**Background**

Hospital and clinic laboratories time how fast blood plasma clots, often for dozens of patients a day. Doing it by hand ties up a technician and makes results vary. They need a benchtop automated coagulation analyzer, which pipettes plasma and reagents into single-use cuvettes, holds them at body temperature and measures the reaction. An outside computer runs it. The maker builds laboratory instruments and sells them from a catalogue.

**Goals**

- Load at least 50 sample tubes of 13 x 75 mm from the front, in groups. A group in use can't be pulled out.
- Hold at least 30 reagent vials, some of up to 26 x 60 mm, at 16 °C or below in a 26 °C room.
- Measure at least six cuvettes at once, some by the movement of the steel ball inside them and some by light, at 37 °C.
- Deliver doses of up to 250 microlitres, with reagents warmed to 37 °C.
- Bring a dose from any sample tube to any measuring place within 2 s.

**Constraints**

- Cuvettes come on tape in rolls of 1,000, 372 mm across and 30 mm wide. Each has a body of 8 x 5 mm under a flange of 11.5 x 8 mm.
- Wash and waste bottles stand outside, on hoses of 3 mm bore.
- It stands on a bench 800 mm deep, takes at most 1,100 mm of its width, and opens under a shelf 1,000 mm above it.
- At most 120 kg, carried by four people.
- 230 V mains, 350 W.
- Safety to IEC 61010-1: no powered motion within reach while it is open, and spills kept off mains parts.
- 300 a year, at a works cost below 9,000 euros. The maker can't fund moulding tools for parts longer than 400 mm, and two people assemble each machine.

**Design reasoning**

**1. What sets the size: the roll and the working field**

The cuvette roll is the largest thing inside. Laid on the deck, its 372 mm would take over half of a 716 mm wide chamber. I hang it upright outside the left wall instead, in a side cover 142 mm deep. The same cover on the right houses pumps and valves. The case becomes 716 + 2 x 142 = 1,000 mm wide.

The working field holds six racks of ten tubes at the left front, 36 cooled vials beside them, wash wells behind these, and the cuvette line at the back.

**2. Reaching every tube: a gantry**

Each probe needs a field of 462 x 417 mm. A jointed arm from the middle of the rear would have to reach √(231² + 417²) = 477 mm. As a cantilever, the same rods would sag 16 x (477/614)³ = 7.5 times as much as when held at both ends. I choose a bridge on two Y rods, with the head on two X rods.

All four are hardened 12 mm shafts. The head is estimated at 1.6 kg, 8 N a rod.

- X rod, 614 mm between the bridge ends: 8 x 614³ / (48 x 206,000 x 1,018) = 0.18 mm, and 0.26 mm with its own weight.
- Y rod, 493 mm free, with the head at its side: about 0.4 mm.

The tip stops 2 mm above a tube's floor, so this is acceptable. X rods of 8 mm would sag 1.1 mm under the same head.

**3. Two seconds from tube to cuvette**

I assume 5 m/s². The slowest path, reckoned over Y's full travel, is 107 mm up at 300 mm/s (0.42 s), 417 mm along Y at 500 mm/s (0.93 s, with X moving meanwhile) and 49 mm down (0.22 s): 1.6 s.

| Axis | Moving mass, estimated | To accelerate | Counted on at speed | Holding torque / radius |
|---|---|---|---|---|
| Y | 4.6 kg | 23 N | 52 N | 0.9 N m at the 1.5 A set / 6.37 mm = 141 N |
| X | 1.6 kg | 8 N | 26 N | 0.42 / 6.37 = 66 N |
| Lift | 0.1 kg | 0.5 N, plus 1 N weight and 2 N drag | 18 N | 0.18 / 5 = 36 N |

The surplus covers bush seals and cable chains. The cost aim decides for open-loop steppers with home sensors rather than servos.

Y has a belt on each side, joined by an 8 mm cross shaft. One belt would leave the far side to follow through a twist of 23 N x 0.34 m = 8 N m, even with the head in the middle, on bushes only 57 mm long.

**4. Probes that stay up, warm and sense**

Two probes, 65 mm apart, keep plasma and reagent separate. Each hangs on a hollow 8 mm stainless rod with rack teeth cut into it. A sprung acetal pad presses with 4.7 N. At a friction coefficient of 0.2 on both sides of the rod, that gives 2 N of drag, which holds the 1 N lift without power, so no brake is needed.

The liquid line runs inside the rod, through a 200 mm heater. It holds π/4 x 1² x 200 = 157 microlitres. Warming that by 22 K takes 14.5 J, about 4 s at 4 W. The needle sits in an insulating PPSU holder, so it can also sense the liquid by capacitance.

**5. Moving cuvettes without stopping the probes**

A gripper on the head would cost pipetting time. A hook under the deck works in parallel: a belt takes it 545 mm along the line, and a pinion and rack give it a 40 mm stroke across.

The hook's rail and the warm blocks share one 8 mm aluminium plate, so that slots and carrier keep one datum. A separate beam takes the belt's pull.

**6. Eight channels at 37 °C**

Four channels swing the ball between side coils and sense it from below. Four send light through the liquid above the ball. Another 16 places warm cuvettes in advance.

The milled aluminium blocks stand on 10 mm laminate pads, which keep their heat from the plate. Each has one dowel in a round hole and one in a slot. The 198 mm incubator grows 198 x 23e-6 x 15 = 0.07 mm, and the slot allows 0.4 mm each way.

**7. Cold vials that drain**

The vials tilt by 10°, so the last liquid gathers below the probe's hole. Two 40 mm Peltier modules cool the block. Foam closes its sides: 0.055 m² x 0.035/0.012 x 10 K = 1.6 W of leakage. Condensate runs through a gutter pan to its own hose.

**8. Lifting 120 kg**

Four bars of 16 mm slide out from under the base. If two diagonal carriers take everything, each bar sees 589 N. At the grip's end, 291 mm from the block, that gives 589 x 291 / 402 = 426 MPa. Mild steel would yield, so the bars are heat-treated 42CrMo4. The block's inner M5 screw sees 3.7 kN, against about 6.4 kN at yield.

A test with four times the weight puts 4 x 120 x 9.81 / 4 = 1,177 N on each bar. At the middle of the grip, 215 mm from the block, that gives 1,177 x 215 / 402 = 629 MPa, and 3.7 x (1,177 x 215) / (589 x 291) = 5.5 kN on the inner screw. Both stay below yield, at least 750 MPa for the bars and 6.4 kN for the screw. A block 36 mm high would leave only 2.9 mm of metal under the bar; at 41 mm it leaves 7.9 mm.

**9. Covers without large moulds**

The side shells are 700 mm long, beyond the moulding limit. Welded steel would need its rounded corners ground by hand. I use 3 mm flame-retardant ABS, vacuum formed with 1° of draft; the apron is pressure formed.

**Making, at 300 a year**

- Walls, deck, roof and panels: sheet steel, laser cut and mostly bent, many with clinch nuts.
- Base: 10 mm aluminium plate. Posts and crossbars: sawn slotted profile.
- Bridge ends, head body and slide, warm blocks: milled aluminium.
- Racks and grips, 1,800 of each: injection-moulded ABS. The rack is 338 mm long with its flag, within the tool limit.
- Lid: 5 mm acrylic, bent hot, on an aluminium frame.
- Bought: motors, belts, shafts, ball bushes, rails, chains, dosing pumps, valves, supplies, hinges and gas springs.

**Cables and hoses**

- Chains serve the bridge, the head and the hook's stroke motor.
- The probe lines bow out behind the lift rods to give slack for the stroke.
- A sheet roof sheds leaks past the supplies.

**Assembly**

1. Base with posts, feet, carrying bars, supplies, hook drive and the supplies' guard.
2. Rack bay, cooler, then the plate with rail and hook, and the warm blocks on it.
3. Side walls, then the deck with wells and feeder.
4. Liner, boards, crossbars, gantry, belts and chains.
5. Fluid panel and roll; skirts, shells, apron, rear panel and roof.
6. Lid and gas springs; loose covers, drawer and racks last.

For service, magnetic side hatches open to the roll and the pumps. The cover of the cuvette line lifts off.

**Check against the brief**

- Tubes: met, 60. Solenoid pins lock each rack while powered. Tubes of 100 mm don't pass under the shut lid.
- Vials: met, 36, of which 16 places take 26 x 60 mm, with only 0.7 mm to spare under the cover. 16 °C: to be tested.
- Channels: met, eight. 37 °C: to be tested.
- Dose: met for volume, as the pumps hold 500 microlitres. Warming to 37 °C: to be tested up to 157 microlitres; missed above that in one fill, so the controller draws a larger dose through the heater in two portions, then gives it at once. For 250 this takes 14.5 J x 250/157 / 4 W = 5.8 s; whether the first portion stays warm above the heater is to be tested.
- 2 s: met by calculation, 1.6 s of travel, without drawing and dispensing.
- Cuvette roll: met, as its 372 mm pass the 376 mm opening behind the hatch. Bottle hoses: met, with lines of 3 mm bore up to the unions on the right skirt.
- Bench: met as it stands, 1,000 mm wide and 705 mm deep from the rack grips to the inlet switch, which leaves 95 mm of the bench's 800 for the plugs behind. To take out the waste drawer, about 380 mm more must be free on the left. That makes 1,380 mm, so the width is missed during emptying. Question to the buyer: can this space be cleared each time?
- Shelf: met, 908 mm with the lid open. The open lid reaches 228 mm forward of the case, over its pads.
- Mass: met, 100 kg estimated. Carrying: to be tested. Bars and screws hold by calculation, and 7.9 mm of the block lies under each bar. Before release, the four bars together must pass a test with four times the machine's weight, applied at the middle of their grips.
- 230 V: met, as both supplies take 100 to 240 V. 350 W: to be tested. Cooling, stirring, heating, pumps, valves and locks add up to 183 W, before the stepper motors, boards and the supplies' own losses.
- IEC 61010-1: not yet shown on powered motion. It relies on ten switches in series, on the lid, both side hatches, the six lanes and the waste drawer. Any of them puts all stepper drivers to sleep and cuts the hose pumps, which aren't steppers. With switches on the lid and the roll's hatch alone, pumps and dosing pistons could move within reach behind the pumps' hatch. With racks out, a hand could reach the probes through the front opening, and with the drawer out the hook's belt, which only a reflex sensor would halt. A lane is 26 mm wide, so an arm fits only with several racks out, and would have to hold all their levers at once. Changing a rack halts pipetting, so the controller holds all six locks until the doses under way are given, and motion starts again only on the computer's command. How far the axes run on after a switch opens: to be tested. That no single fault, such as a stuck switch, keeps the drivers awake has to be worked out. The magnets on the hatches and the drawer stand square to their switches' reeds and level with their middles, where they give no field along the reed. These three can't be expected to close, and then nothing moves. Each magnet must be turned along its reed or moved toward one end of it, then tested. Protection from spills: to be tested. There is no emergency button; the risk assessment must settle whether one is needed.
- Cost: not costed, so the 9,000 euros aren't shown; parts and labour must be priced. Open-loop steppers, formed covers and profile posts serve it.
- Assembly by two people: not shown. The hours and the heaviest lifts have to be worked out.

Three more points stay open before release. There is no crash sensor, so the controller must keep the probes away from the feeder, and its forbidden zone has to be laid down. There are no encoders, so a lost step shows only at the next homing: X and Y need them, or results must be held back until then. Only the bushes' own wipers serve as seals, so their life is to be tested.

design.py (build123d, millimetres) builds the pieces and their assembly, and ends with product, the parts list, where each made piece names the folder of its shop programs. Its other words: bodies: what moves as one, the first standing still; joins: how the copies of a body hold; joints: a tree, each at 0 in the pose drawn; stops: copies that meet at the end of a range; loops: pins that close a linkage; couples: gears, screws, belts and cables; cables: drawn only; order: each copy with the way it comes from, and how far; show: about six seconds of the product at work; slings: cloth or cord fast to two bodies; yearly: how many are made in a year; spec: the ratings, loads, sizes and flows of such a product; drives: what moves each axis; tools: tool points with their payload. Part 1 of 6:

FILE: design.py
import math
from functools import cache, partial
from itertools import product as combinations

from build123d import *


# ---------------------------------------------------------------- case
HALF_WIDTH, FRONT, REAR, HEIGHT = 500, -350, 350, 700
SHEET = 1.5  # deck, liner, roof and panels
BASE_X, BASE_Y, BASE_Z = 480, (-304, 338), (60, 70)
FLOOR = BASE_Z[1]
WALL_X, WALL_T, WALL_TOP, WALL_REAR = 358, 2, 671.5, 346
WALL_OUT = WALL_X + WALL_T
SHELL_Z, SHELL_R, SHELL_REAR_R, SHELL_EDGE, SHELL_T, SHELL_DRAFT = (220, 676), 140, 20, 10, 3, 1
SKIRT_X, SKIRT_Y, SKIRT_TOP, SKIRT_CREASE, SKIRT_RAKE, SKIRT_T = 490, (-338, 342), 226, 100, 25, 1.2
HATCH_Y, HATCH_Z, HATCH_SIZE, HATCH_LAP, FRAME_T = -30, 446, (400, 400), 12, 4  # side hatches to the roll and the pumps
LUG_T, LUG_LONG, LUG_DEEP, LUG_HOLE = 12, 30, 20, 12
APRON_X, APRON_Z, APRON_RIM, APRON_CREASE, APRON_RAKE, APRON_T, APRON_DRAFT = 355.5, (56.5, 272.8), -305, 117, 28, 3, 1.5
FINGER_X, FINGER_Z, RAMP_Z, RECESS_DEEP = 62, 232, 138, 15
APRON_RIBS, RIB_T, RIB_TOP, RIB_REAR = (-277.5, 90, 205), 12, 265, -282
DECK_Z, DECK_Y, DECK_DROP, DECK_LIP = 272, (-304, 278), 24, (-107, 350)
DECK_UNDER = DECK_Z - SHEET
LINER_Y, LEDGE_Y, PANEL_Y, PANEL_Z = 280, 256, 287, (300, 620)  # board panel behind the liner
ROOF_FRONT, ROOF_X = -155, 356
TAPE_WINDOW = (20, 186, 276, 399)
PROFILE, PROFILE_SLOT, PROFILE_CORE = 30, 8, 6.8  # slotted profile 30 x 30, slot 8, core for M8
BAR_Z, BAR_Y, TOP_BAR = 486, (-290, 265), (-140, 656)
POST_X, POST_Y, POST_TOP = WALL_OUT + PROFILE / 2, (BAR_Y[0], 310), 600
FOOT_X, FOOT_Y, FOOT_D = 333, 225, 60
CARRY_X, CARRY_Y, CARRY_Z, CARRY_D, CARRY_BLOCK = 313, 275, 35, 16, (56, 30, 19)
CARRY_SPAN, GRIP_D, GRIP_LONG, COLLAR_D, COLLAR_T = (146, 490), 20, 152, 22, 12

# ---------------------------------------------------------------- lid, drawn shut
LID_X, LID_BOTTOM, LID_REAR, LID_R, PANE_T, LID_RIB, LID_FRAME, LID_OPEN = 355, 275, -158, 160, 5, 12, 25, 92
LID_AXIS, HINGE_X, HINGE_Z, HINGE_SIZE, HINGE_BLOCK = (-156.5, HEIGHT), 202.5, 686.5, (60, 13, 18.5), 80
PAD_X, PAD_Y = 331, -335
BAR_RECESS, BAR_LIP, BAR_END = 5, 8, 30  # the lid's rear bar is full only at its hinges and ends
STRUT_X, STRUT_WALL, STRUT_LID, STRUT_RISE, STRUT_TUBE, STRUT_STROKE = 334, (-190, 654), (-333, 505), 9, 186, 74
BOSS_D, BOSS_LONG = 20, WALL_X - STRUT_X - STRUT_RISE
DOUBLER_T, DOUBLER_RIM = 4, 13

# ---------------------------------------------------------------- gantry; on bridge and head y counts from the probes' line
PROBE_Y, HEAD_X, PROBE_PITCH = -140, 88, 65
Y_RANGE, X_RANGE, Z_RANGE = (-117, 300), (-343, 119), (-92, 18)
TRAVEL_Z = 15  # the lifts home here, and the gantry moves only at this height
GUIDE_D, BUSH_D, BUFFER_T, SLEEVE_D, SLEEVE_LONG = 12, 21, 5, 15, 48
ROD_SEAT, BUSH_SEAT, PIN_SEAT = 12.02, 21.03, 3.97  # reamed for shafts 12 h6, linear ball bushes 12 x 21 and dowels ISO 2338
Y_ROD_X, HOLDER_W, HOLDER_T, HOLDER_LIP = 342, 32, 16, 6
BELT_R, BELT_BACK, BELT_T, BELT_W = 20 / math.pi, 0.376, 1.38, 6  # 2 mm pitch on 20 teeth: 40 mm a turn
BELT_OUT, JAW_HALF, JAW_RIDGE, JAW_FLOOR, JAW_GROOVE = BELT_R + BELT_BACK, 12.4, 0.65, 1.3, 1.2  # the jaws' teeth, from the belt's back
IDLER_PLAY, MOTOR_PLAY = 3, 1.25  # each way, in the slots that tighten the belts
END_X, END_Y, END_Z, END_BULGE = (307, 346), (3, 69), (463, 534.5), 356
Y_BELT_X, Y_BELT_Z, Y_PULLEY_Y, CROSS_D, CROSS_SHAFT = 336, END_Z[0] - BELT_OUT, 262, 8, (-356, 377)
PLATE_T, MOUNT_X = 8, 400
X_ROD_Y, X_ROD_Z, X_ROD_END = 33, (477, 523), 324
TRAY_Z, TRAY_Y, TRAY_PAD_X, X_MOTOR_X, X_BELT_Z = (451, 453), (58, 83), 316, 284, 446
HOUSING_X, HOUSING_Y = (260, 350), (1, 87.5)
HEAD_HALF, HEAD_Y, HEAD_Z, SHELF_Z = 47, (-13, 9.5, 18), (419, 512), (426, 502)
SLIDE_Y, SLIDE_Z, BACK_T, FLAG = (HEAD_Y[2], 53), (462, 536), 3, (14, 499)
X_BELT_Y = SLIDE_Y[1] + BACK_T + BELT_OUT
LEAD_HOLE_Z, Y_LEAD_HOLE, LEAD_GROMMET_D = 496, (322, 513), 8
LIFT_D, LIFT_BORE, LIFT_Z, STAY_D, STAY_AT, STAY_BOTTOM, CAP_T = 8, 4, (383, 612.5), 3, (19, -8), 470, 7.5
MODULE, PINION_TEETH, PINION_T, PINION_Z, BACKLASH, PINION_BORE, PINION_FLAT = 0.5, 20, 7, 443, 0.05, 5.06, 2.03
PINION_R, RACK_PITCH = MODULE * PINION_TEETH / 2, MODULE * math.pi
LIFT_PITCH_LINE, LIFT_GAPS = LIFT_D / 2 - MODULE, range(-21, 62)
PINION_X = PROBE_PITCH / 2 - LIFT_PITCH_LINE - PINION_R
HOLDER_Z, HOLDER_D, HOLDER_NOSE, NEEDLE_D, NEEDLE_BORE, GLUE_GAP = (368, 400), 11, 13, 1.5, 0.9, 0.1
TIP_Z, NOZZLE_LONG, NOZZLE_D, NOZZLE_BORE, PORT_DEEP = 284, 3, 0.8, 0.5, 6.5  # the tip stops 2 above the floor of a sample tube
NEEDLE_Z = (TIP_Z + NOZZLE_LONG, LIFT_Z[0] - PORT_DEEP)
HEATER_Z, HEATER_LONG, HEATER_LEAD_Z = 396, 200, 391  # in the lift rod, it warms 157 microlitres of the 1.6 x 1 line
DRAG_D, DRAG_LONG, DRAG_FLOOR, PAD_SPRING = 7.9, 12.5, 5.5, (0.5, 5, 7, 14)  # wire, outer diameter, active coils, free length: 4.7 N
CHAIN_W, CHAIN_H, CHAIN_LINK = 25, 15, 16
Y_CHAIN_X, Y_CHAIN_Z, Y_CHAIN_R, Y_CHAIN_LOOP, Y_CHAIN_ENDS = 341.5, 328, 50.5, -142, (250, PROBE_Y + TRAY_Y[1])
X_CHAIN_R, X_CHAIN_LOOP, X_CHAIN_ENDS = 36, -83, (240, HEAD_X + 20)
X_CHAIN_Y = sum(TRAY_Y) / 2
CHAIN_FOOT, TROUGH_LIP = 18, 12  # a chain's end link lies on this length

# ---------------------------------------------------------------- sample racks
LANE_PITCH, LANE_W, BAY_X, BAY_Y, BAY_SILL, LANE_Z = 26, 22.6, (-268, -110), (-325, 22), 180, (170, 181, 185)
BAY_MID = sum(BAY_X) / 2
LANES = [BAY_MID + (k - 2.5) * LANE_PITCH for k in range(6)]
RACK_W, RACK_Y, RACK_BASE, RACK_WALL, RACK_DRAFT, RACK_FLAG = 22, (-322, 6), 8, 2, 0.5, 10
BAY_BACK_T, KEEPER_Z, GUSSET, UPRIGHT_T, GRIP_SCREW_Z = 5, (197.6, 207.6), (40, 8), 3, (63, 81)
RACK_FILLET, RIB_FILLET = RACK_WALL / 2, 1.2  # inside corners; where ribs meet walls
RACK_PARTING = RACK_BASE - RACK_WALL  # parting line and gate lie 2 above the lane's walls
RACK_SLOPE = math.tan(math.radians(RACK_DRAFT))
CUP_Y = [-249 + 27 * k for k in range(10)]
CUP_BORE, CUP_TOP, CUP_DRAFT, UPRIGHT_TOP = 13.4, 54, 0.7, 86  # for sample tubes 13 x 75, ISO 6710, which pass under the shut lid
GRIP_W, GRIP_Z, GRIP_LIP = 23.5, (4.5, 92), 73
LAMP_Z, LOCK_STROKE, LANE_RAMP = 155, 4, 2
LOCK_Y = RACK_Y[1] - RACK_WALL - 2  # a locked rack has 0.5 of play

# ---------------------------------------------------------------- reagents and washing
VIAL_HOLES = [(x, y, 17, 26.5) for x in (14, 44, 74, 104) for y in (-175, -141, -107, -73)]  # hole in the cover, well under it
VIAL_HOLES += [(x, y, 16, 18.5) for x in (-39, -17, 135, 157) for y in (-176, -150, -124, -98, -72)]
# The wide wells take vials to 26 x 60 (15R of ISO 8362-1, and slim ones of 20 mL), the narrow ones 2R and 4R.
COOLER, BLOCK_SIZE, BLOCK_Z, VIAL_TILT, VIAL_FLOOR, VIAL_MOUTH = (59, -119), (232, 150), (204.5, 250.5), 10, 208.5, 50
VIAL_SHIFT = VIAL_MOUTH * math.sin(math.radians(VIAL_TILT))  # a vial's mouth lies under its hole, and so does its floor's lowest corner
PAN_Z, GUTTER_W, GUTTER_DEEP, GUTTER_Y, WEEP_D = (196.5, BLOCK_Z[0]), 6, 3, (-182, -52), 2.8  # the condensate's way
COVER_AT, COVER_SIZE = (59, -124), (240, 156)
JACKET_T, JACKET_HIGH, PELTIER, DUCT = 12, 24, 40, (120, 180, 2)
SINK_LONG, SINK_Z, SINK_FINS, SINK_FIN, FIN_PITCH = 170, (167, 186, 192.5), 14, 2, 9.2
POST_D, TABLE_POST, TABLE_T, BENCH_POST, BENCH_T = 12, 100, 5, 138, 8
COOLER_POST = SINK_Z[0] - TABLE_T - FLOOR
WASH_X, WASH_Y, CLEAN_X, WELL_D, WELL_FLANGE, WELL_DEEP, CLEAN_D = (13.5, 13.5 + PROBE_PITCH), 19, 140, 20, 43, 62, 23

# ---------------------------------------------------------------- cuvette line under the deck
WELL_Y, CARRIER_Y, LINE_Y, LINE_Z, CUVETTE_SLOT, CUVETTE_DEEP = 140, 160, (118, 152), (226, 256), 8.4, 20
SLOT_FRONT = WELL_Y - 2.7
CLOT_X = [16 + 30 * k for k in range(4)]
OPTIC_X = [-105 + 22 * k for k in range(4)]
WARM_X = [136 + 12 * k for k in range(16)]
COIL_Z, COIL_D, COIL_LONG, COIL_LEAD = 243, 8, 9, 4.6
EYE_OFFSET, EYE_BORE, EYE_LONG, BEAM_Z = 7.75, 4.7, 12, 241.5  # the light passes 1 above the ball and 2 under the level of 150 microlitres
STOP_D, STOP_HIGH, STOP_REACH = 7, 2, 2.3  # round undercuts, which open a stop of 2 x 2 to the lamp and to the sensor
FLARE, RAMP, FLARE_ANGLE, FLARE_R, FLARE_DEEP = 1, 0.6, 30, 2, 3.2  # lead-ins for a cuvette's body and for its flange
FUNNEL_Z, FUNNEL_X, FUNNEL_Y, FUNNEL_OUT = 261.5, 10, (134, 154), (6.35, 136, 145.2)
BLOCK_PAD_W, DOWEL_Y, DOWEL_DEEP, DOWEL_HOLE, DOWEL_SLIDE = 7, 146, 5, 3.05, 0.4
NEST_X, WASTE_X, CHUTE_D, NEST_EYE_Z = -210, -140, 18, 244.5
HOOK_X, HOOK_ENDS, HOOK_STROKE, NOTCH_Y = -140, (-225, 320), 20, 158
CLAW_Y, HEEL_Y, HEEL_X, BLADE_Z, BLADE_RELIEF = NOTCH_Y - 2.6, NOTCH_Y + 4.3, 5.75, (256.3, 260.3), 257.5
BENCH_X, BENCH_Y, BENCH_SLOT_Y = (-275, 353), (56, 208), 175
HOOK_CHAIN_Y, HOOK_CHAIN_LOOP, HOOK_CHAIN_ENDS, HOOK_SHELF_X, HOOK_SHELF_Y = 266, -227.5, (30, HOOK_X - 20), (-280, 36), (250, 294)
BENCH_Z = FLOOR + BENCH_POST + BENCH_T
BEAM_Y, BEAM_TOP, BEAM_T, RAIL_Y, HOOK_BELT_Y, HOOK_BELT_Z, HOOK_BELT_X = 180, 205, 2, 192, 166, 175, (-300, 345)
HOOK_FLAG_Z = 189
CARRIAGE_Z, CROSS_X, CROSS_Y, HOOK_GAPS, CARRIER_HALF, CARRIAGE_LEAD_X = (BENCH_Z + 10, BENCH_Z + 16), 15, 222, range(-15, 16), 14, -9
HOOK_CHAIN_Z = FLOOR + TABLE_POST + BEAM_T
HOOK_CHAIN_R = (CARRIAGE_Z[1] - HOOK_CHAIN_Z) / 2
DRAWER_X, DRAWER_Y, DRAWER_Z, DRAWER_T, DRAWER_LIP, RUNNER_FLARE = (-SKIRT_X - 1.5, -106), (41, 151), (80, 200), 1, 10, 3
PROBE_SLOTS, DECK_PORTS = ((-112, -32), (0, 122)), (237, 289)
LINE_COVER_X, LINE_COVER_Y, LINE_COVER_LAP, LINE_COVER_DROP = (-182, 332), (108, 184), 8, 9  # it lifts off for cleaning the line

# ---------------------------------------------------------------- cuvette feed and fluid panel
# The cuvettes hang in the track, held at their front edge by a tape that stands on edge. The index wheel draws the tape round itself and so
# peels it off the cuvettes, which drop through the shaft into the nest.
SPOOL, FEED_Y, FEED_TOP, FEED_W, FEED_T, SPOOL_LEAD_Y, HUB_D = (-287, 334), 100, 353, 44, 3, 160, 17
TRACK_X, TRACK_Y, TRACK_TOP, TRACK_SLOT, DROP_SHAFT = (-330, -198), (132.5, 152), 295.5, 5.6, (14.5, 10)
INDEX_X, INDEX_Y, INDEX_D, INDEX_T, INDEX_TEETH, INDEX_HUB = -225, 116, 39, 6, 10, 22  # 12.25 mm of tape, one cuvette, a tooth
TAPE_Y, HOOD_SIZE, HOOD_Z = INDEX_Y + INDEX_D / 2, (60, 56), (286, 326)
SPOOL_D, SPOOL_CORE, SPOOL_Z = 32, 10, (7, 9, 19, 22)  # 725 mm2 of room for the 613 of a roll's tape, 0.05 thick
ROLL_D, ROLL_W, SPINDLE_D, SPINDLE_FOOT, SPINDLE_STEP, FELT_T, RETAINER_T, RETAINER_D = 372, 30, 25, 6, 34, 3, 2, 40
STUB_D, ROLL_SPRING, ROLL_SPRING_LONG = 9, (1, 12, 5, 15), 12  # wire, outer diameter, active coils, free length: 4 N
ROLL_AT = SPINDLE_STEP + FELT_T
SPINDLE_TIP = ROLL_AT + ROLL_W + RETAINER_T + ROLL_SPRING_LONG
FLUID_X, FLUID_Y, FLUID_TOP, FLUID_T, EAR_T = 402, (-235, 115), 570, 2, 3
DOSE_STROKE = 25.5  # 500 microlitres with a 5 mm plunger
GUARD_X, GUARD_Y, GUARD_TOP, GUARD_FOOT, GUARD_EAVE = (195.5, 319.5), (-264, 156), 118.5, 16, 21  # roof over the supplies

# ---------------------------------------------------------------- boards: length, width, pitch of the screw holes
BOARD_T, BOARD_STANDOFF = 2, 10
BOARDS = {"main": (160, 100, 150, 90), "drive": (170, 90, 160, 80), "switch": (170, 90, 160, 80), "clot": (120, 50, 110, 40), "optic": (84, 50, 74, 40),
          "level": (52, 40, 44, 0), "lamp": (156, 36, 104, 0), "card": (76, 56, 66, 46)}
LAMP_BOARD_Z, LAMP_SCREW_Z = 161, 175


def row(name, count, first, pitch, y):
    return {f"{name} {k + 1}": (first + k * pitch, y) for k in range(count)}


PLUGS = {"main": {"power": (-62, 42), "lid": (-48, 42), "bottles": (-32, 42), "card": (-10, 42), "usb": (18, 41.5), "network": (48, 38.5), **row("bus", 8, -59.5, 17, -42)},
         "drive": {"power": (-62, 36), "bus": (58, 37), **row("motor", 5, -64, 29, -37), **row("home", 5, -50, 29, -37)},
         "switch": {"power": (-62, 36), "bus": (58, 37), **row("load", 10, -63, 14, -37)},
         "clot": {"bus": (0, -19), **row("coil", 8, -45.5, 13, 19), **row("sense", 4, -45, 30, -19)},
         "optic": {"bus": (-20, -19), **row("lamp", 4, -27, 18, 19), **row("eye", 4, -4, 10, -19)},
         "level": {"bus": (0, -7), **row("probe", 2, -8, 16, -15.5), "pressure": (0, 15)},
         "lamp": {"bus": (69, 2), **row("lock", 6, -70, 24, -13), **row("rack", 6, -60, 24, -13)},
         "card": {"bus": (0, -22)}}

# ---------------------------------------------------------------- standard parts
PITCH = {2: 0.4, 2.5: 0.45, 3: 0.5, 4: 0.7, 5: 0.8, 6: 1, 8: 1.25, 10: 1.5}
CLEARANCE = {2: 2.4, 2.5: 2.9, 2.9: 3.4, 3: 3.4, 4: 4.5, 5: 5.5, 6: 6.6, 8: 9}
HEADS = {"Cap": ("ISO4762", {2: (3.8, 2), 2.5: (4.5, 2.5), 3: (5.5, 3), 4: (7, 4), 5: (8.5, 5), 8: (13, 8)}),
         "Button": ("ISO7380", {3: (5.7, 1.65), 4: (7.6, 2.2), 5: (9.5, 2.75), 6: (10.5, 3.3), 8: (14, 4.4)}),
         "Countersunk": ("ISO10642", {3: (6.72, 1.86), 4: (8.96, 2.48)}), "Set": ("ISO4026", {}), "Tapping": ("TAPPING", {2.9: (5.5, 2.4)})}
CLINCH = {3: (4.2, 6.3, 1.5), 4: (5.4, 7.9, 2)}  # self-clinching nuts: hole, body, height
NUTS = {3: (5.5, 2.4), 4: (7, 3.2), 5: (8, 4.7), 10: (16, 8.4)}  # ISO 4032: flats, height
LOCK_WASHER_T, TOOTH_WASHER_T, SHAFT_FLAT, PLUNGER_LONG, THERMISTOR_LONG = 0.9, 1, 2, 12, 20
# NEMA frames: side, length, hole pitch, thread, its depth, pilot, pilot height, shaft, its length
STEPPERS = {"11": (28, 32, 23, 2.5, 2.5, 22, 2, 5, 20), "14": (35, 34, 26, 3, 4, 22, 2, 5, 22), "17": (42.3, 40, 31, 3, 4.5, 22, 2, 5, 24), "23": (56.4, 56, 47.14, 0, 5, 38.1, 1.6, 8, 21)}
# miniature rails: width, height, length, hole pitch, hole, counterbore, its depth; carriage: height, gap, width, length, hole pitches, thread, its depth
RAILS = {"9": (9, 6.5, 600, 20, 3.5, 6, 3.5, 10, 2, 20, 28.9, 10, 15, 3, 3), "7": (7, 4.8, 74, 15, 2.4, 4.2, 2.3, 8, 1.5, 17, 22.5, 8, 12, 2, 2.5)}
# supplies: length, width, hole pitches, thread, how deep a screw may go, terminals
SUPPLIES = {"24": (215, 115, 150, 50, 4, 4, 9), "12": (159, 97, 117, 77, 3, 2, 7)}
FAN_PITCH, BARRIER_PITCH, JAW_PITCH, JAW_OFFSET, JAW_T = 71.5, 19, 14, 8.5, 5
LEAD_IN = 0.5
EDGE_BREAK = 0.3  # on the cut edges of plate and sheet, by chamfer mill, tumbler or brush
PULLEY_BELT, IDLER_W = 11.5, 10  # from a pulley's hub end to the middle of its belt


# ================================================================ places and features
WAYS = {"+X": (1, 0, 0), "-X": (-1, 0, 0), "+Y": (0, 1, 0), "-Y": (0, -1, 0), "+Z": (0, 0, 1), "-Z": (0, 0, -1)}
ACROSS = {"+X": "+Y", "-X": "-Y", "+Y": "-X", "-Y": "+X", "+Z": "+X", "-Z": "+X"}
SIDES = ((1, "+X", "-X"), (-1, "-X", "+X"))  # right and left: sign, outward, inward
BOTTOM = (Align.CENTER, Align.CENTER, Align.MIN)
CUT = Mode.SUBTRACT
HERE = Location()


def seat(way, x=0, y=0, z=0, turn=0):
    """A place whose own z points the given way."""
    return Plane((x, y, z), x_dir=WAYS[ACROSS[way]], z_dir=WAYS[way]).location * Rot(0, 0, turn)


def seats(way, xs=0, ys=0, zs=0):
    return [seat(way, *at) for at in combinations(*[v if isinstance(v, (list, tuple)) else [v] for v in (xs, ys, zs)])]


def both(half, middle=0):
    return (middle - half, middle + half)


def outside(x, ys, zs):
    return [at for s, out, _ in SIDES for at in seats(out, s * x, ys, zs)]


def inside(x, ys, zs):
    return [at for s, _, inward in SIDES for at in seats(inward, s * x, ys, zs)]


def raised(places, by):
    return [at * Pos(0, 0, by) for at in places]


def outline(corners):
    """A face through (u, v) corners; a third number rounds that corner."""
    points, ends, edges = [Vector(c[0], c[1]) for c in corners], [], []
    for k, (corner, p) in enumerate(zip(corners, points)):
        a, b = (points[k - 1] - p).normalized(), (points[(k + 1) % len(points)] - p).normalized()
        r, half = corner[2] if len(corner) > 2 else 0, math.radians(a.get_angle(b)) / 2
        ends.append((p + a * (r / math.tan(half)), p + (a + b).normalized() * (r / math.sin(half) - r), p + b * (r / math.tan(half))) if r else (p,))
    for here, after in zip(ends, ends[1:] + ends[:1]):
        edges += [Edge.make_three_point_arc(*here)] if len(here) > 1 else []
        edges += [Edge.make_line(here[-1], after[0])] if (here[-1] - after[0]).length > 1e-6 else []
    return Face(Wire(edges))


def oblong(u0, u1, v0, v1, r=0):
    return [(u0, v0, r), (u1, v0, r), (u1, v1, r), (u0, v1, r)]


def prism(axis, corners, start, end, mode=Mode.ADD):
    """An outline in (y, z), (x, z) or (x, y), extruded along the axis from start to end."""
    plane = {"X": Plane.YZ.offset(start), "Y": Plane.XZ.offset(-start), "Z": Plane.XY.offset(start)}[axis]
    extrude(plane * outline(corners), amount=end - start, dir=WAYS["+" + axis], mode=mode)


def block(x0, x1, y0, y1, z0, z1, mode=Mode.ADD):
    prism("Z", oblong(x0, x1, y0, y1), z0, z1, mode)


def fold(axis, path, t, start, end, r=None):
    """Bent sheet. The path runs on one face, the metal lies to its left; the inner radius is one thickness unless given."""
    points, r, face, back = [Vector(*p) for p in path], r or t, [], []
    ways = [(b - a).normalized() for a, b in zip(points, points[1:])]
    for k, p in enumerate(points):
        a, b = ways[max(k - 1, 0)], ways[min(k, len(ways) - 1)]
        q, turn = p + Vector(-a.Y - b.Y, a.X + b.X) * (t / (1 + a.dot(b))), a.cross(b).Z
        near, far = (0, 0) if abs(turn) < 1e-9 else (r + t, r) if turn > 0 else (r, r + t)
        face.append((p.X, p.Y, near))
        back.insert(0, (q.X, q.Y, far))
    prism(axis, face + back, start, end)


def turned(corners, mode=Mode.ADD):
    """A (radius, z) outline revolved about z."""
    revolve(Plane.XZ * outline(corners), Axis.Z, mode=mode)


def pin(places, d, length, mode=Mode.ADD):
    """Cylinders that stand on the places."""
    with Locations(*places):
        Cylinder(d / 2, length, align=BOTTOM, mode=mode)


def bore(places, d, depth, skip=0):
    """Holes that start skip below the places."""
    pin(raised(places, -skip - depth), d, depth, CUT)


def slot(places, d, depth, play):
    """Holes that are drawn out by play each way along the places' own x."""
    extrude([at * outline(oblong(*both(d / 2 + play), *both(d / 2), d / 2)) for at in places], amount=-depth, mode=CUT)


def fit(places, d, depth, through=False):
    """Reamed or bored seats, with a lead-in at each mouth."""
    bore(places, d, depth)
    mouths = list(places) + [at * seat("-Z", z=-depth) for at in places if through]
    with Locations(*raised(mouths, -LEAD_IN)):
        Cone(d / 2, d / 2 + LEAD_IN, LEAD_IN, align=BOTTOM, mode=CUT)


def thread(places, m, depth, skip=0):
    """A tapped hole, with its core drilled three pitches further."""
    bore(places, m, depth, skip)
    bore(places, m - PITCH[m], 3 * PITCH[m], skip + depth)


def lead_ins(mouths):
    """Flares sunk into a face, each given as its place and the oblong that it has in that face."""
    for place, sides in mouths:
        extrude(place * outline(oblong(*sides)), amount=-FLARE_DEEP, taper=FLARE_ANGLE, mode=CUT)


def inside_corners(part):
    """The edges where two faces meet in a sharp hollow corner."""
    sides = {}
    for face in part.faces():
        for edge in face.edges():
            sides.setdefault(edge, []).append((face.normal_at(edge @ 0.5), edge % 0.5))
    return ShapeList(edge for edge, ((first, along), *others) in sides.items() if any(first.cross(second).dot(along) < -0.4 for second, _ in others))


class Screws:
    """Like screws: the seats under their heads, and the grip from there to the thread."""

    def __init__(self, head, m, length, grip, places):
        self.head, self.m, self.length, self.grip, self.places = head, m, length, grip, list(places)

    def on(self, *frames):
        return Screws(self.head, self.m, self.length, self.grip, [frame * at for frame in frames for at in self.places])

    def clear(self, sink=0):
        bore(self.places, CLEARANCE[self.m], self.grip)
        d, height = HEADS[self.head][1][self.m]
        if sink:
            pin(self.places, math.ceil(d + 0.5), sink, CUT)
        if self.head == "Countersunk":
            with Locations(*raised(self.places, -height)):
                Cone(self.m / 2, d / 2, height, align=BOTTOM, mode=CUT)

    def tap(self, through=0):
        if through:
            bore(self.places, self.m, through, self.grip)
        else:
            thread(self.places, self.m, math.ceil(2 * (self.length - self.grip + 1.5 * PITCH[self.m])) / 2, self.grip)

    def behind(self, t):
        """The seats of their nuts, on the far face of a sheet of thickness t."""
        return [at * seat("-Z", z=-self.grip - t) for at in self.places]

    def clinch(self, t):
        bore(self.places, CLINCH[self.m][0], t, self.grip)

    def through(self, t):
        bore(self.places, CLEARANCE[self.m], t, self.grip)


def motor_screws(frame, length, grip, head="Cap"):
    pitch, m = STEPPERS[frame][2:4]
    return Screws(head, m, length, grip, seats("+Z", both(pitch / 2), both(pitch / 2), grip))


def motor_seat(frame, place, screws, t, sink=0):
    """The NEMA pilot bore and screw holes through a plate of thickness t."""
    pin([place], STEPPERS[frame][5] + 0.25, t, CUT)
    screws.on(place).clear(sink)


def board_holes(kind):
    along, across = BOARDS[kind][2:]
    return seats("+Z", both(along / 2), both(across / 2) if across else {"level": -9, "lamp": LAMP_SCREW_Z - LAMP_BOARD_Z}[kind], 0)


def stood(places):
    """The studs of hexagon standoffs M3 at these places."""
    return Screws("Cap", 3, 6, 0, places)


# ================================================================ where the units sit, and their screws
BRIDGE, HEAD, HOOK = Pos(0, PROBE_Y, 0), Pos(HEAD_X, PROBE_Y, 0), Pos(HOOK_X, 0, 0)
LID = Pos(0, *LID_AXIS) * Rot(-LID_OPEN, 0, 0) * Pos(0, -LID_AXIS[0], -LID_AXIS[1])

FEET = seats("+Z", both(FOOT_X), both(FOOT_Y), 0)
CARRIERS = [Pos(0, y, 0) * turn for turn in (HERE, Rot(0, 0, 180)) for y in both(CARRY_Y)]
CARRY_SCREWS = Screws("Cap", 5, 20, 10, seats("+Z", both(15, CARRY_X), 0, FLOOR))
BAR_PLUNGER = seat("+Z", CARRY_X + 7.5, 0, CARRY_Z + CARRY_D / 2)  # its drag keeps the bar where it is put
COLLAR_SCREW = Screws("Button", 6, 25, COLLAR_T, seats("-X", CARRY_SPAN[0] - COLLAR_T, 0, CARRY_Z))
WALL_SCREWS = Screws("Cap", 5, 10, WALL_T, seats("+Z", both(WALL_OUT + 15), (-245, -80, 10, 265), FLOOR + WALL_T))
POSTS = seats("+Z", both(POST_X), POST_Y, FLOOR)
POST_SCREWS = Screws("Button", 8, 25, 10, seats("-Z", both(POST_X), POST_Y, BASE_Z[0]))
FRONT_BAR_SCREWS = Screws("Cap", 8, 50, PROFILE + WALL_T, outside(WALL_OUT + PROFILE, BAR_Y[0], BAR_Z))
REAR_BAR_SCREWS = Screws("Cap", 8, 20, WALL_T, outside(WALL_OUT, BAR_Y[1], BAR_Z))
TOP_BAR_SCREWS = Screws("Cap", 8, 25, WALL_T + DOUBLER_T, outside(WALL_OUT + DOUBLER_T, *TOP_BAR))
DECK_SCREWS = Screws("Button", 3, 6, WALL_T, outside(WALL_OUT, (-255, -20, 220), DECK_Z - 15))
LEDGE_SCREWS = Screws("Button", 3, 6, SHEET, seats("+Z", (-320, 0, 320), LEDGE_Y + 8, DECK_Z + SHEET))
LINER_SCREWS = Screws("Button", 5, 12, 2 * SHEET + WALL_T, inside(WALL_X - 2 * SHEET, POST_Y[1], (370, 570)))
REAR_SCREWS = Screws("Button", 4, 6, SHEET, seats("+Y", both(346), WALL_REAR + SHEET, (100, 280, 470)))
ROOF_REAR_SCREWS = Screws("Button", 4, 8, 2 * SHEET, seats("+Y", both(346), WALL_REAR + 2 * SHEET, 652))
ROOF_SCREWS = Screws("Button", 4, 10, SHEET, seats("+Z", both(HINGE_X), ROOF_FRONT + 22, HEIGHT))
SKIRT_SCREWS = Screws("Button", 4, 10, SKIRT_T, seats("-Z", both(468), (-230, -20, 220), BASE_Z[0] - SKIRT_T))
LUG_INSET = SHELL_T + 0.3 + LUG_HOLE
LUGS = [seat(out, s * WALL_OUT, y, z, s * turn) for s, out, _ in SIDES for y, z, turn in ((FRONT + LUG_INSET, 247, 90), (-95, SHELL_Z[1] - LUG_INSET, 0), (REAR - LUG_INSET, 330, -90))]
LUG_SCREWS = Screws("Button", 4, 12, WALL_T, [at * Pos(0, 0, -WALL_T) * Rot(180, 0, 0) for at in LUGS])
RIB_SCREW = Screws("Button", 5, 25, 10, seats("-Z", 0, RIB_REAR - 12, BASE_Z[0]))
RIBS = seats("+Z", APRON_RIBS)
MAGNET_AT = [(s * (HATCH_SIZE[0] / 2 - 14), t * (HATCH_SIZE[1] / 2 - 14)) for s in (-1, 1) for t in (-1, 1)]
HATCHES = outside(HALF_WIDTH - SHELL_T, HATCH_Y, HATCH_Z)

HINGE_BLOCK_SCREWS = Screws("Cap", 5, 25, 18, seats("+Z", both(32), ROOF_FRONT + PROFILE / 2, TOP_BAR[1] + PROFILE / 2 + 18))
HINGES = seats("+Z", both(HINGE_X))
HINGE_FIXED_SCREWS = Screws("Countersunk", 3, 10, 4, seats("-Y", both(23), ROOF_FRONT, HINGE_Z))
HINGE_LID_SCREWS = Screws("Countersunk", 3, 10, 4, seats("+Y", both(23), LID_REAR, HINGE_Z))
LID_FRAME_SCREWS = Screws("Countersunk", 4, 25, LID_RIB, [at for y, z in [(FRONT + PANE_T + 12.5, LID_BOTTOM + dz) for dz in (7, 19)] + [(LID_REAR - dy, HEIGHT - PANE_T - 12.5) for dy in (7, 19)] for at in outside(LID_X, y, z)])
LID_STUDS = Screws("Cap", 6, 8, 0, inside(LID_X - LID_RIB, *STRUT_LID))
BOSS_SCREWS = Screws("Button", 6, 12, WALL_T + DOUBLER_T, outside(WALL_OUT + DOUBLER_T, *STRUT_WALL))
LID_MAGNET, MAGNET_DEEP = seat("-Y", APRON_RIBS[2] + RIB_T, FRONT + PANE_T, LID_BOTTOM + 7), 20
LID_SWITCH = seat("+X", RIB_T / 2, FRONT + 23, RIB_TOP - 5)  # lies beside the magnet's axis, 22 below it
LID_SWITCH_SCREWS = Screws("Button", 3, 12, 4, seats("+Z", both(15), 0, 4))
HATCH_FRAMES = [HATCHES[0] * Rot(0, 0, 180), HATCHES[1]]  # the right one is turned, so that both switches lie at the rear
HATCH_SWITCHES = [at * Pos(-HATCH_SIZE[0] / 2 - 5, -100, -FRAME_T) * Rot(180, 0, 0) * Rot(0, 0, -90) for at in HATCH_FRAMES]
HATCH_SWITCH_SCREWS = Screws("Button", 3, 8, 4.5, raised(LID_SWITCH_SCREWS.places, 0.5))  # on washers
HATCH_SWITCH_MAGNETS = [at * Pos(HATCH_LAP + 6 - HATCH_SIZE[0] / 2, -100, -FRAME_T) for at in HATCH_FRAMES]

HOLDERS = [seat("+Z", s * Y_ROD_X, y + way * PROFILE / 2, BAR_Z, turn) for y, way, turn in ((BAR_Y[0], 1, 0), (BAR_Y[1], -1, 180)) for s in (1, -1)]
HOLDER_SCREWS = Screws("Cap", 4, 10, WALL_T, outside(HOLDER_W / 2 + WALL_T, 5, both(10)))
HOLDER_WALL_SCREWS = Screws("Cap", 4, 10, WALL_T, [at for at in HOLDER_SCREWS.on(*HOLDERS).places if abs(at.position.X) > WALL_X])
HOLDER_SET_SCREW = Screws("Set", 4, 12, 0, seats("+Z", 0, 11.5, GUIDE_D / 2 + 12))
Y_BARRIER = seat("+Z", 0, -7, PROFILE / 2 + HOLDER_LIP)
BARRIER_SCREWS = Screws("Button", 3, 8, 3, seats("+Z", both(BARRIER_PITCH / 2), 0, 3))
Y_FLAG = seat("+Y", Y_ROD_X, END_Y[1], BAR_Z + PROFILE / 2 + HOLDER_LIP + 11.5)
IDLER_PLATES = inside(WALL_X, -Y_PULLEY_Y, Y_BELT_Z)
IDLER_PLATE_SCREWS = Screws("Cap", 4, 10, WALL_T, seats("-Z", 0, both(10), -WALL_T))
BEARING_PLATES = inside(WALL_X, Y_PULLEY_Y, Y_BELT_Z)
BEARING_PLATE_SCREWS = Screws("Cap", 4, 10, WALL_T, seats("-Z", both(8), -18, -WALL_T))
IDLER_AXLE = Screws("Cap", 5, 30, 23, seats("+Z", 0, 0, 23))
Y_MOTOR = seat("-X", MOUNT_X, Y_PULLEY_Y, Y_BELT_Z)
COUPLING = seat("+X", 365.5, Y_PULLEY_Y, Y_BELT_Z)
COUPLING_SCREWS = Screws("Set", 4, 5, 0, seats("+Y", 0, 9, (4, 21)))
Y_MOTOR_SCREWS = Screws("Cap", 4, 10, 5, seats("-Z", both(STEPPERS["23"][2] / 2), both(STEPPERS["23"][2] / 2), -5))
MOUNT_SCREWS = Screws("Button", 4, 6, WALL_T, seats("-X", WALL_X, both(10, Y_PULLEY_Y), both(68, Y_BELT_Z)))
SHELF_SCREWS = Screws("Countersunk", 3, 6, WALL_T, seats("-X", WALL_X - WALL_T, (-180, 10, 200), Y_CHAIN_Z + 27))
CHAIN_SCREWS = Screws("Button", 3, 6, 2, seats("+Z", 0, both(6), 2))
Y_CHAIN_TOP, X_CHAIN_TOP = Y_CHAIN_Z + 2 * Y_CHAIN_R, TRAY_Z[1] + 2 * X_CHAIN_R
Y_CHAIN_SEATS = [seat("+Z", Y_CHAIN_X, y - 8, z, 90) for y, z in zip(Y_CHAIN_ENDS, (Y_CHAIN_Z, Y_CHAIN_TOP))]
X_CHAIN_SEATS = [seat("+Z", x - 8, PROBE_Y + X_CHAIN_Y, z) for x, z in zip(X_CHAIN_ENDS, (TRAY_Z[1], X_CHAIN_TOP))]
JAW_SCREWS = Screws("Cap", 3, 10, JAW_T, seats("+Z", both(JAW_PITCH / 2), 0, JAW_T))
Y_JAWS = [seat("-Z", s * (Y_BELT_X - JAW_OFFSET), 40, END_Z[0], -s * 90) for s in (1, -1)]
X_JAW = seat("+Y", 0, SLIDE_Y[1] + BACK_T, X_BELT_Z - JAW_OFFSET)
X_JAW_SCREWS = Screws("Cap", 3, 8, JAW_T, JAW_SCREWS.on(X_JAW).places)
X_ROD_SCREWS = Screws("Set", 4, 8, 0, seats("+Z", both(TRAY_PAD_X), X_ROD_Y, X_ROD_Z[1] + GUIDE_D / 2 + 8) + seats("-Z", both(TRAY_PAD_X), X_ROD_Y, X_ROD_Z[0] - GUIDE_D / 2 - 8))
TRAY_SEATS = seats("-Z", both(TRAY_PAD_X), (14, X_BELT_Y), TRAY_Z[0])
TRAY_SCREWS = Screws("Cap", 5, 25, END_Z[0] - TRAY_Z[0], TRAY_SEATS)
X_MOTOR, X_MOTOR_SCREWS = seat("-Z", X_MOTOR_X, X_BELT_Y, TRAY_Z[1], 180), motor_screws("17", 6, 2)
HOUSING_SCREWS = Screws("Button", 3, 8, SHEET, seats("+Z", 332, (14, 55), END_Z[1] + SHEET))
X_BARRIER = seat("+Y", HOUSING_X[0] + 17, HOUSING_Y[0] + SHEET, FLAG[1], 90)
Z_MOTORS = [seat("-Y", s * PINION_X, HEAD_Y[2], PINION_Z, s * 90) for s in (-1, 1)]
Z_MOTOR_SCREWS = motor_screws("14", 12, HEAD_Y[2] - HEAD_Y[1])
SLIDE_SCREWS = Screws("Cap", 4, 20, HEAD_Y[2] - HEAD_Y[1], seats("-Y", both(22), HEAD_Y[1], LEAD_HOLE_Z))
BACK_SCREWS = Screws("Button", 4, 10, BACK_T, seats("+Y", both(36), SLIDE_Y[1] + BACK_T, 500))
COVER_SCREWS = Screws("Button", 3, 6, SHEET, outside(HEAD_HALF + SHEET, FLAG[0], (PINION_Z, 507)) + seats("+Z", both(5), -5, HEAD_Z[1] + SHEET))
LEVEL_BOARD = seat("-Y", 0, HEAD_Y[1] - 5, 471)
LEVEL_SCREWS = Screws("Cap", 3, 12, 5 + BOARD_T, raised(board_holes("level"), BOARD_T)).on(LEVEL_BOARD)
SENSOR = seat("+Z", 36, 34, SLIDE_Z[1])
SENSOR_SCREWS = Screws("Button", 3, 8, 3, seats("+Z", both(6), 14, 3))
LIFTS = [seat("+Z", s * PROBE_PITCH / 2, 0, 0, 90 + s * 90) for s in (-1, 1)]
STAYS = seats("+Z", both(STAY_AT[0]), STAY_AT[1], 0)
CAPS = [LIFTS[0] * Pos(0, 0, LIFT_Z[1] - CAP_T / 2), Pos(PROBE_PITCH / 2, 0, LIFT_Z[1] - CAP_T / 2) * Rot(0, 180, 0)]
DRAG_PADS = seats("+Y", both(PROBE_PITCH / 2), LIFT_D / 2, 480)  # about 2 N of drag holds a lift's 1 N without power
HEATER_LEAD = seat("+X", HOLDER_D / 2, 0, HEATER_LEAD_Z)
PROBE_SCREW = Screws("Cap", 2, 3, (HOLDER_D - LIFT_D) / 2, seats("-X", -HOLDER_D / 2, 0, LIFT_Z[0] + 3.5))
CAP_SET_SCREW = Screws("Set", 3, 5, 0, seats("-X", -LIFT_D / 2 - 5))

RACKS = seats("+Z", LANES, 0, LANE_Z[1])
RACK_GRIP = Pos(0, RACK_Y[0], 0) * Rot(-RACK_DRAFT, 0, 0)
GRIP_SCREWS = Screws("Tapping", 2.9, 9.5, 2, [seat("+Y", 0, UPRIGHT_T - 2 * z * RACK_SLOPE + 0.05, z) for z in GRIP_SCREW_Z])
BAY_POSTS = seats("+Z", (LANES[0], LANES[-1]), (-285, -40), FLOOR)
COOLER_POSTS = seats("+Z", both(110, COOLER[0]), both(92, COOLER[1]), FLOOR)
BENCH_POSTS = seats("+Z", (DRAWER_X[1] + 11, 344), (64, 140), FLOOR) + [seat("+Z", 150, 140, FLOOR)] + seats("+Z", (-225, 10, 325), RAIL_Y + 9, FLOOR)
SHELF_POSTS = seats("+Z", (-230, 10), HOOK_SHELF_Y[1] - 8, FLOOR)
POST_FOOT_SCREWS = Screws("Button", 5, 20, 10, [at * seat("-Z", z=-10) for at in BAY_POSTS + SHELF_POSTS + COOLER_POSTS + BENCH_POSTS])
LANE_SCREWS = Screws("Cap", 5, 16, 5, raised(BAY_POSTS, TABLE_POST + 5))
COOLER_SCREWS = Screws("Button", 5, 12, TABLE_T, raised(COOLER_POSTS, COOLER_POST + TABLE_T))
BENCH_SCREWS = Screws("Cap", 5, 12, 3, raised(BENCH_POSTS, BENCH_POST + 3))
HOOK_SHELF_SCREWS = Screws("Button", 5, 12, BEAM_T, raised(SHELF_POSTS, TABLE_POST + BEAM_T))
BAY_SIDE_SCREWS = Screws("Button", 3, 10, SHEET, [Pos(BAY_MID, 0, 0) * at for at in outside(BAY_X[1] - BAY_MID + SHEET, (-250, -20), 175.5)])
BAY_BACK_SCREWS = Screws("Button", 3, 12, BAY_BACK_T, seats("+Y", both(52, BAY_MID), BAY_Y[1] + BAY_BACK_T, 176))
KEEPER_SCREWS = Screws("Button", 3, 12, BAY_BACK_T, seats("+Y", (BAY_MID, *both(52, BAY_MID)), BAY_Y[1] + BAY_BACK_T, sum(KEEPER_Z) / 2))
RACK_BARRIERS = seats("-Y", LANES, BAY_Y[1], 192)
LANE_SWITCHES = [seat("+Z", x, CUP_Y[-1] + 9 + 8.4, KEEPER_Z[1], 180) for x in LANES]  # on the keeper; a rack's last cup presses the lever
LANE_SWITCH_SCREWS = Screws("Cap", 2, 10, 6.4, seats("+Z", both(4.75), 0, 6.4))
LANE_LEAD = seat("-Y", LANES[-1] + 8, BAY_Y[1], 212)
LOCKS = seats("+Z", LANES, LOCK_Y, LANE_Z[0])
LAMP_BOARD = seat("-Y", BAY_MID, BAY_Y[0], LAMP_BOARD_Z)
LAMP_SCREWS = Screws("Button", 3, 10, BOARD_T, raised(board_holes("lamp"), BOARD_T)).on(LAMP_BOARD)
LAMPS = seats("-Y", LANES, FRONT + RECESS_DEEP * (LAMP_Z - RAMP_Z) / (BAY_SILL - RAMP_Z) - 0.5, LAMP_Z)
CARD_BOARD = seat("+Y", 258, FRONT + APRON_T + 10, 203)

COOL = Pos(*COOLER, 0)
COOLER_FANS = seats("-Z", COOLER[0], both(42, COOLER[1]), FLOOR + COOLER_POST)  # they draw air through the fins and blow it down the duct
FAN_SCREWS = Screws("Cap", 4, 30, 25, seats("+Z", both(FAN_PITCH / 2), both(FAN_PITCH / 2), 25))
SINK_SCREWS = Screws("Cap", 4, 30, SINK_Z[1] - FLOOR - COOLER_POST, seats("-Z", both(5 * FIN_PITCH, COOLER[0]), both(64, COOLER[1]), FLOOR + COOLER_POST))
CLAMP_SCREWS = Screws("Cap", 4, 65, BLOCK_Z[1] - SINK_Z[2], seats("+Z", both(3 * FIN_PITCH, COOLER[0]), both(34, COOLER[1]), BLOCK_Z[1]))
PELTIERS = seats("+Z", COOLER[0], both(34, COOLER[1]), SINK_Z[2])
STIRRERS = seats("+Z", both(76, COOLER[0]), COVER_AT[1] + VIAL_SHIFT, SINK_Z[0])  # each under the middle of a well's floor
WELL_COLUMNS = sorted({x for x, *_ in VIAL_HOLES})
PAN_OUTLET = seat("-Z", WELL_COLUMNS[-1], GUTTER_Y[1], PAN_Z[0])
DUCT_GROMMET = seat("+Y", COOLER[0] + 44, COOLER[1] + DUCT[1] / 2, 109)
STIRRER_SCREWS = Screws("Cap", 3, 6, 2, seats("+Z", 0, both(15), 2))
COVER_RESTS = seats("+Z", both(110, COOLER[0]), both(69, COOLER[1]), BLOCK_Z[1])
COOLER_PROBE = seat("+Z", COOLER[0], COOLER[1] + BLOCK_SIZE[1] / 2 - 6, BLOCK_Z[1])
SINK_PROBE = seat("+Y", COOLER[0] + 2 * FIN_PITCH, COOLER[1] + SINK_LONG / 2, sum(SINK_Z[1:]) / 2)
WASH_WELLS = seats("+Z", WASH_X, WASH_Y, DECK_Z)
WELL_SCREWS = Screws("Button", 3, 6, 2, seats("+Z", both(17), 0, 2))
CLEAN_CUP = seat("+Z", CLEAN_X, WASH_Y, DECK_Z)

BLOCK_SCREWS = {name: Screws("Cap", 3, 45, LINE_Z[1] - BENCH_Z, seats("+Z", xs, LINE_Y[0] + 7, LINE_Z[1])) for name, xs in (
    ("clot", (CLOT_X[0] + 15, CLOT_X[-1] - 15)), ("optic", (OPTIC_X[0], OPTIC_X[-1])), ("warm", (WARM_X[0], WARM_X[-1])))}
DOWELS = {name: [seat("-Z", at.position.X, DOWEL_Y, LINE_Z[0]) for at in screws.places] for name, screws in BLOCK_SCREWS.items()}
NEST_SCREWS, CHUTE_SCREWS = (Screws("Cap", 3, 40, 35, seats("+Z", both(13, x), LINE_Y[1] - 5.5, BENCH_Z + 35)) for x in (NEST_X, WASTE_X))  # sunk, so that the hook passes
NEST_EYE = seat("+X", NEST_X + CUVETTE_SLOT / 2 + 0.8, WELL_Y, NEST_EYE_Z)
FOILS = seats("-Y", (sum(OPTIC_X) / 4, sum(CLOT_X) / 4, WARM_X[3], WARM_X[-4]), LINE_Y[0], sum(LINE_Z) / 2)
BLOCK_PROBES = [seat("+Z", at.position.X, WELL_Y - 11, LINE_Z[1]) for at in FOILS]  # each foil is controlled by the metal next to the slots
CLOT_BOARD, OPTIC_BOARD = (seat("+Z", sum(xs) / 4, 88, BENCH_Z + BOARD_STANDOFF) for xs in (CLOT_X, OPTIC_X))
DRIVE_COILS = [seat(way, x + s * (CUVETTE_SLOT / 2 + 1.2), WELL_Y, COIL_Z) for x in CLOT_X for s, way, _ in SIDES]
SENSE_COILS = [at for x in CLOT_X for at in seats("-Z", both(3.2, x), WELL_Y, LINE_Z[1] - CUVETTE_DEEP)]
EYES = {s: seats("+Z", [x + s * EYE_OFFSET for x in OPTIC_X], WELL_Y, BEAM_Z - EYE_LONG / 2) for s in (-1, 1)}
CHUTE = seat("+Z", WASTE_X, WELL_Y - 2, BENCH_Z)
FULL_EYE = seat("+Z", WASTE_X - 28, WELL_Y - 10, BENCH_Z - BENCH_T)  # looks down on the heap in the drawer
BEAM_SCREWS = Screws("Cap", 5, 10, BEAM_T, seats("+Z", (-280, 30, 320), BEAM_Y - 12, FLOOR + BEAM_T))
HOOK_RAIL = seat("+Z", sum(HOOK_ENDS) / 2, RAIL_Y, BENCH_Z)
HOOK_RAIL_SCREWS = Screws("Cap", 3, 8, 3, seats("+Z", [-290 + 80 * k for k in range(4)] + [50 + 80 * k for k in range(4)], 0, 3)).on(HOOK_RAIL)
HOOK_STOPS = Screws("Cap", 3, 5, 0, seats("+Z", (HOOK_ENDS[0] - 17.2, HOOK_ENDS[1] + 17.2), RAIL_Y + 8, BENCH_Z))
HOOK_MOTOR, HOOK_MOTOR_SCREWS = seat("-Y", HOOK_BELT_X[0], BEAM_Y + BEAM_T, HOOK_BELT_Z), motor_screws("17", 6, BEAM_T)
HOOK_IDLER = seat("-Y", HOOK_BELT_X[1], BEAM_Y, HOOK_BELT_Z)
HOOK_BARRIER = seat("-Y", HOOK_ENDS[0] - 34, BEAM_Y, HOOK_FLAG_Z, 90)
CARRIAGE_SCREWS = Screws("Cap", 3, 5, 2.5, seats("+Z", both(5), both(7.5, RAIL_Y), CARRIAGE_Z[0] + 2.5))
CROSS_MOTOR, CROSS_MOTOR_SCREWS = seat("+Z", 0, CROSS_Y + 2, CARRIAGE_Z[0], 180), motor_screws("11", 5, 3)
CROSS_RAIL = seat("+Z", CROSS_X, CROSS_Y + 2, CARRIAGE_Z[1], 90)
CROSS_RAIL_SCREWS = Screws("Cap", 2, 6, 2.5, seats("+Z", (-30, -15, 15, 30), 0, 2.5)).on(CROSS_RAIL)

CROSS_STOPS = Screws("Cap", 3, 5, 0, seats("+Z", both(HOOK_STROKE + 14), -6.5, 0)).on(CROSS_RAIL)
HOOK_RACK_Z = CARRIAGE_Z[1] + RAILS["7"][7]
HOOK_RACK_T = BLADE_Z[0] - HOOK_RACK_Z
BLADE_SCREWS = Screws("Cap", 2, 20, 18, seats("+Z", both(4), both(6), RAILS["7"][7] + 18)).on(CROSS_RAIL)
HOOK_JAW = seat("-Z", 0, HOOK_BELT_Y - JAW_OFFSET, HOOK_BELT_Z + BELT_OUT, 180)
CARRIER_SCREWS = Screws("Cap", 3, 30, 24, seats("+Z", both(9.5), CARRIER_Y + 2, CARRIAGE_Z[0] + 24))
HOOK_CHAIN_SEATS = [seat("+Z", x - 8, HOOK_CHAIN_Y, z) for x, z in zip(HOOK_CHAIN_ENDS, (HOOK_CHAIN_Z, CARRIAGE_Z[1]))]
CARRIAGE_LEAD = seat("+Z", CARRIAGE_LEAD_X, HOOK_CHAIN_Y, CARRIAGE_Z[1])
HOOK_FLAG = seat("-X", 1 - CARRIER_HALF, BEAM_Y - 11.5, HOOK_FLAG_Z)
RUNNERS = seats("+Z", (-440, -330, -150), sum(DRAWER_Y) / 2, FLOOR)
RUNNER_SCREWS = Screws("Cap", 4, 12, 5, seats("+Z", 0, both(35), 5))
DRAWER_MAGNET = seat("-X", DRAWER_X[1], sum(DRAWER_Y) / 2, DRAWER_Z[0] + 11)
DRAWER_EYE = seat("+X", DRAWER_X[1] + 1, sum(DRAWER_Y) / 2 + 11, DRAWER_Z[0] + 15)  # the hook halts while the drawer is out
DRAWER_STOP_SCREWS = Screws("Button", 4, 20, 10, seats("-Z", DRAWER_X[1] + 8, both(11, sum(DRAWER_Y) / 2), BASE_Z[0]))
DRAWER_SWITCH = seat("-Z", DRAWER_X[1] + 11, sum(DRAWER_Y) / 2, BENCH_Z - BENCH_T, 90)  # under the bench, far from the stop's magnet
DRAWER_KEY = seat("+X", DRAWER_X[1], sum(DRAWER_Y) / 2, DRAWER_Z[1] - 7)  # the magnet that works it

SPOOL_MOTOR, SPOOL_MOTOR_SCREWS = seat("-Y", SPOOL[0], FEED_Y + FEED_T, SPOOL[1]), motor_screws("14", 6, FEED_T, "Button")
FEED_SCREWS = Screws("Button", 3, 6, FEED_T, seats("+Z", both(14, SPOOL[0]), FEED_Y + 16, DECK_Z + FEED_T))
INDEX_MOTOR, INDEX_MOTOR_SCREWS = seat("+Z", INDEX_X, INDEX_Y, DECK_UNDER), motor_screws("14", 5, SHEET, "Button")
HUB_SET_SCREW = Screws("Set", 3, 6, 0, seats("+X", SHAFT_FLAT + 6, 0, 4))
HOOD_SCREWS = Screws("Button", 3, 6, SHEET, [seat("-Z", INDEX_X + x, INDEX_Y + y, DECK_UNDER) for x, y in ((-26.5, 0), (26.5, 0), (21.5, -19.5))])
HOOD_PEGS = HOOD_SCREWS.behind(0)  # the hood lifts off them for threading the tape
TRACK_SCREWS = Screws("Button", 3, 8, SHEET, seats("-Z", (-310, -250), TRACK_Y[1] - 4.5, DECK_UNDER))
FUNNEL_SCREWS = Screws("Cap", 3, 12, 5 + SHEET, seats("-Z", both(5, NEST_X), TRACK_Y[1] - 3, DECK_UNDER - 5))
TAPE_GUIDE = seat("+Z", -343, TAPE_Y - 6.5, DECK_Z)
GUIDE_SCREW = Screws("Button", 4, 10, SHEET, seats("-Z", 0, 0, -SHEET))
SPINDLE = seat("-X", -WALL_OUT, HATCH_Y, HATCH_Z)
SPINDLE_SCREWS = Screws("Button", 4, 8, WALL_T, [Rot(0, 0, a) * seat("-Z", 24, 0, -WALL_T) for a in (0, 180, 270)])

FLUID_SCREWS = Screws("Cap", 5, 10, FLUID_T, seats("+Z", FLUID_X + 16, (-215, -95, 90), FLOOR + FLUID_T))
DOSERS, VALVES, PUMPS = seats("+X", FLUID_X, (-180, -120), 420), seats("+X", FLUID_X, (-60, -20), (500, 125)), seats("+X", FLUID_X, 50, (480, 380))
PROBE_VALVES, JET_VALVES = VALVES[::2], VALVES[1::2]
MANIFOLD, MANIFOLD_UP, MANIFOLD_DOWN = seat("+X", FLUID_X, 0, 186), (-60, -20, 0, 38), (-60, -20, 30, 46)  # lower than the wells, which drain into it
DOSER_SCREWS, VALVE_SCREWS, PUMP_SCREWS, MANIFOLD_SCREWS = (Screws("Cap", 3, 8, EAR_T, seats("+Z", us, vs, EAR_T)) for us, vs in ((both(25), both(22)), (both(15), 0), (both(27), 0), ((-74, 60), 0)))
FLUID_UNIT_SCREWS = [DOSER_SCREWS.on(*DOSERS), VALVE_SCREWS.on(*VALVES), PUMP_SCREWS.on(*PUMPS), MANIFOLD_SCREWS.on(MANIFOLD)]  # all from the hatch's side
BULKHEADS = seats("+Y", (410, 450, 430), SKIRT_Y[1], 150)  # wash liquid, waste, condensate
LEVEL_SOCKET = seat("+Y", 430, SKIRT_Y[1], 110)

SUPPLY_AT = {"24": seat("+Z", 258, -147, FLOOR, 90), "12": seat("+Z", 262, 60, FLOOR, 90)}
SUPPLY_SCREWS = {kind: Screws("Button", SUPPLIES[kind][4], length, grip, seats("-Z", both(SUPPLIES[kind][2] / 2), both(SUPPLIES[kind][3] / 2), -grip)).on(SUPPLY_AT[kind])
                 for kind, length, grip in (("24", 14, 10 + LOCK_WASHER_T), ("12", 12, 10))}
GUARD_SCREWS = Screws("Cap", 4, 10, SHEET, seats("+Z", (GUARD_X[0] - 9, GUARD_X[1] + 9), (-170, 105), FLOOR + SHEET))
EARTH_SEATS = seats("+Z", (240, 220, 200), 270, FLOOR)  # one each for the inlet, the supplies and the rear panel; the metal is bare there
EARTH_TAGS, PANEL_TAG = raised(EARTH_SEATS, TOOTH_WASHER_T), seat("-Y", 236, WALL_REAR, 90)
EARTH_SCREW = Screws("Cap", 4, 12, TOOTH_WASHER_T + 1 + LOCK_WASHER_T, raised(EARTH_TAGS, 1 + LOCK_WASHER_T))
BOARD_AT = {kind: [seat("+Y", x, PANEL_Y + BOARD_STANDOFF, z) for x, z in spots] for kind, spots in (
    ("drive", ((210, 400), (0, 400))), ("switch", ((-210, 400), (210, 540))), ("main", ((0, 540),)))}
BOARD_AT.update(clot=[CLOT_BOARD], optic=[OPTIC_BOARD])
STANDOFFS = {kind: [at * hole * Pos(0, 0, -BOARD_STANDOFF) for at in places for hole in board_holes(kind)] for kind, places in BOARD_AT.items()}
INLET, CASE_FAN = seat("+Y", 270, WALL_REAR + SHEET, 130), seat("-Y", -200, WALL_REAR, 150)  # the fan blows room air in
INLET_SCREWS = Screws("Countersunk", 3, 6, 3, seats("+Z", both(20), 0, 3))
CASE_FAN_SCREWS = Screws("Button", 4, 35, SHEET, seats("-Z", both(FAN_PITCH / 2), both(FAN_PITCH / 2), -SHEET))
DATA_PORTS = seats("+Y", (-140, -190), WALL_REAR + SHEET, 540)
PORT_SCREWS = Screws("Button", 3, 6, 2, [Pos(9.5, 12, 2), Pos(-9.5, -12, 2)])
WALL_GROMMETS = [seat("+X", WALL_OUT, 264, 340), seat("+X", WALL_OUT, 278, 200)]
LEFT_GROMMET = seat("-X", -WALL_OUT, 278, 200)
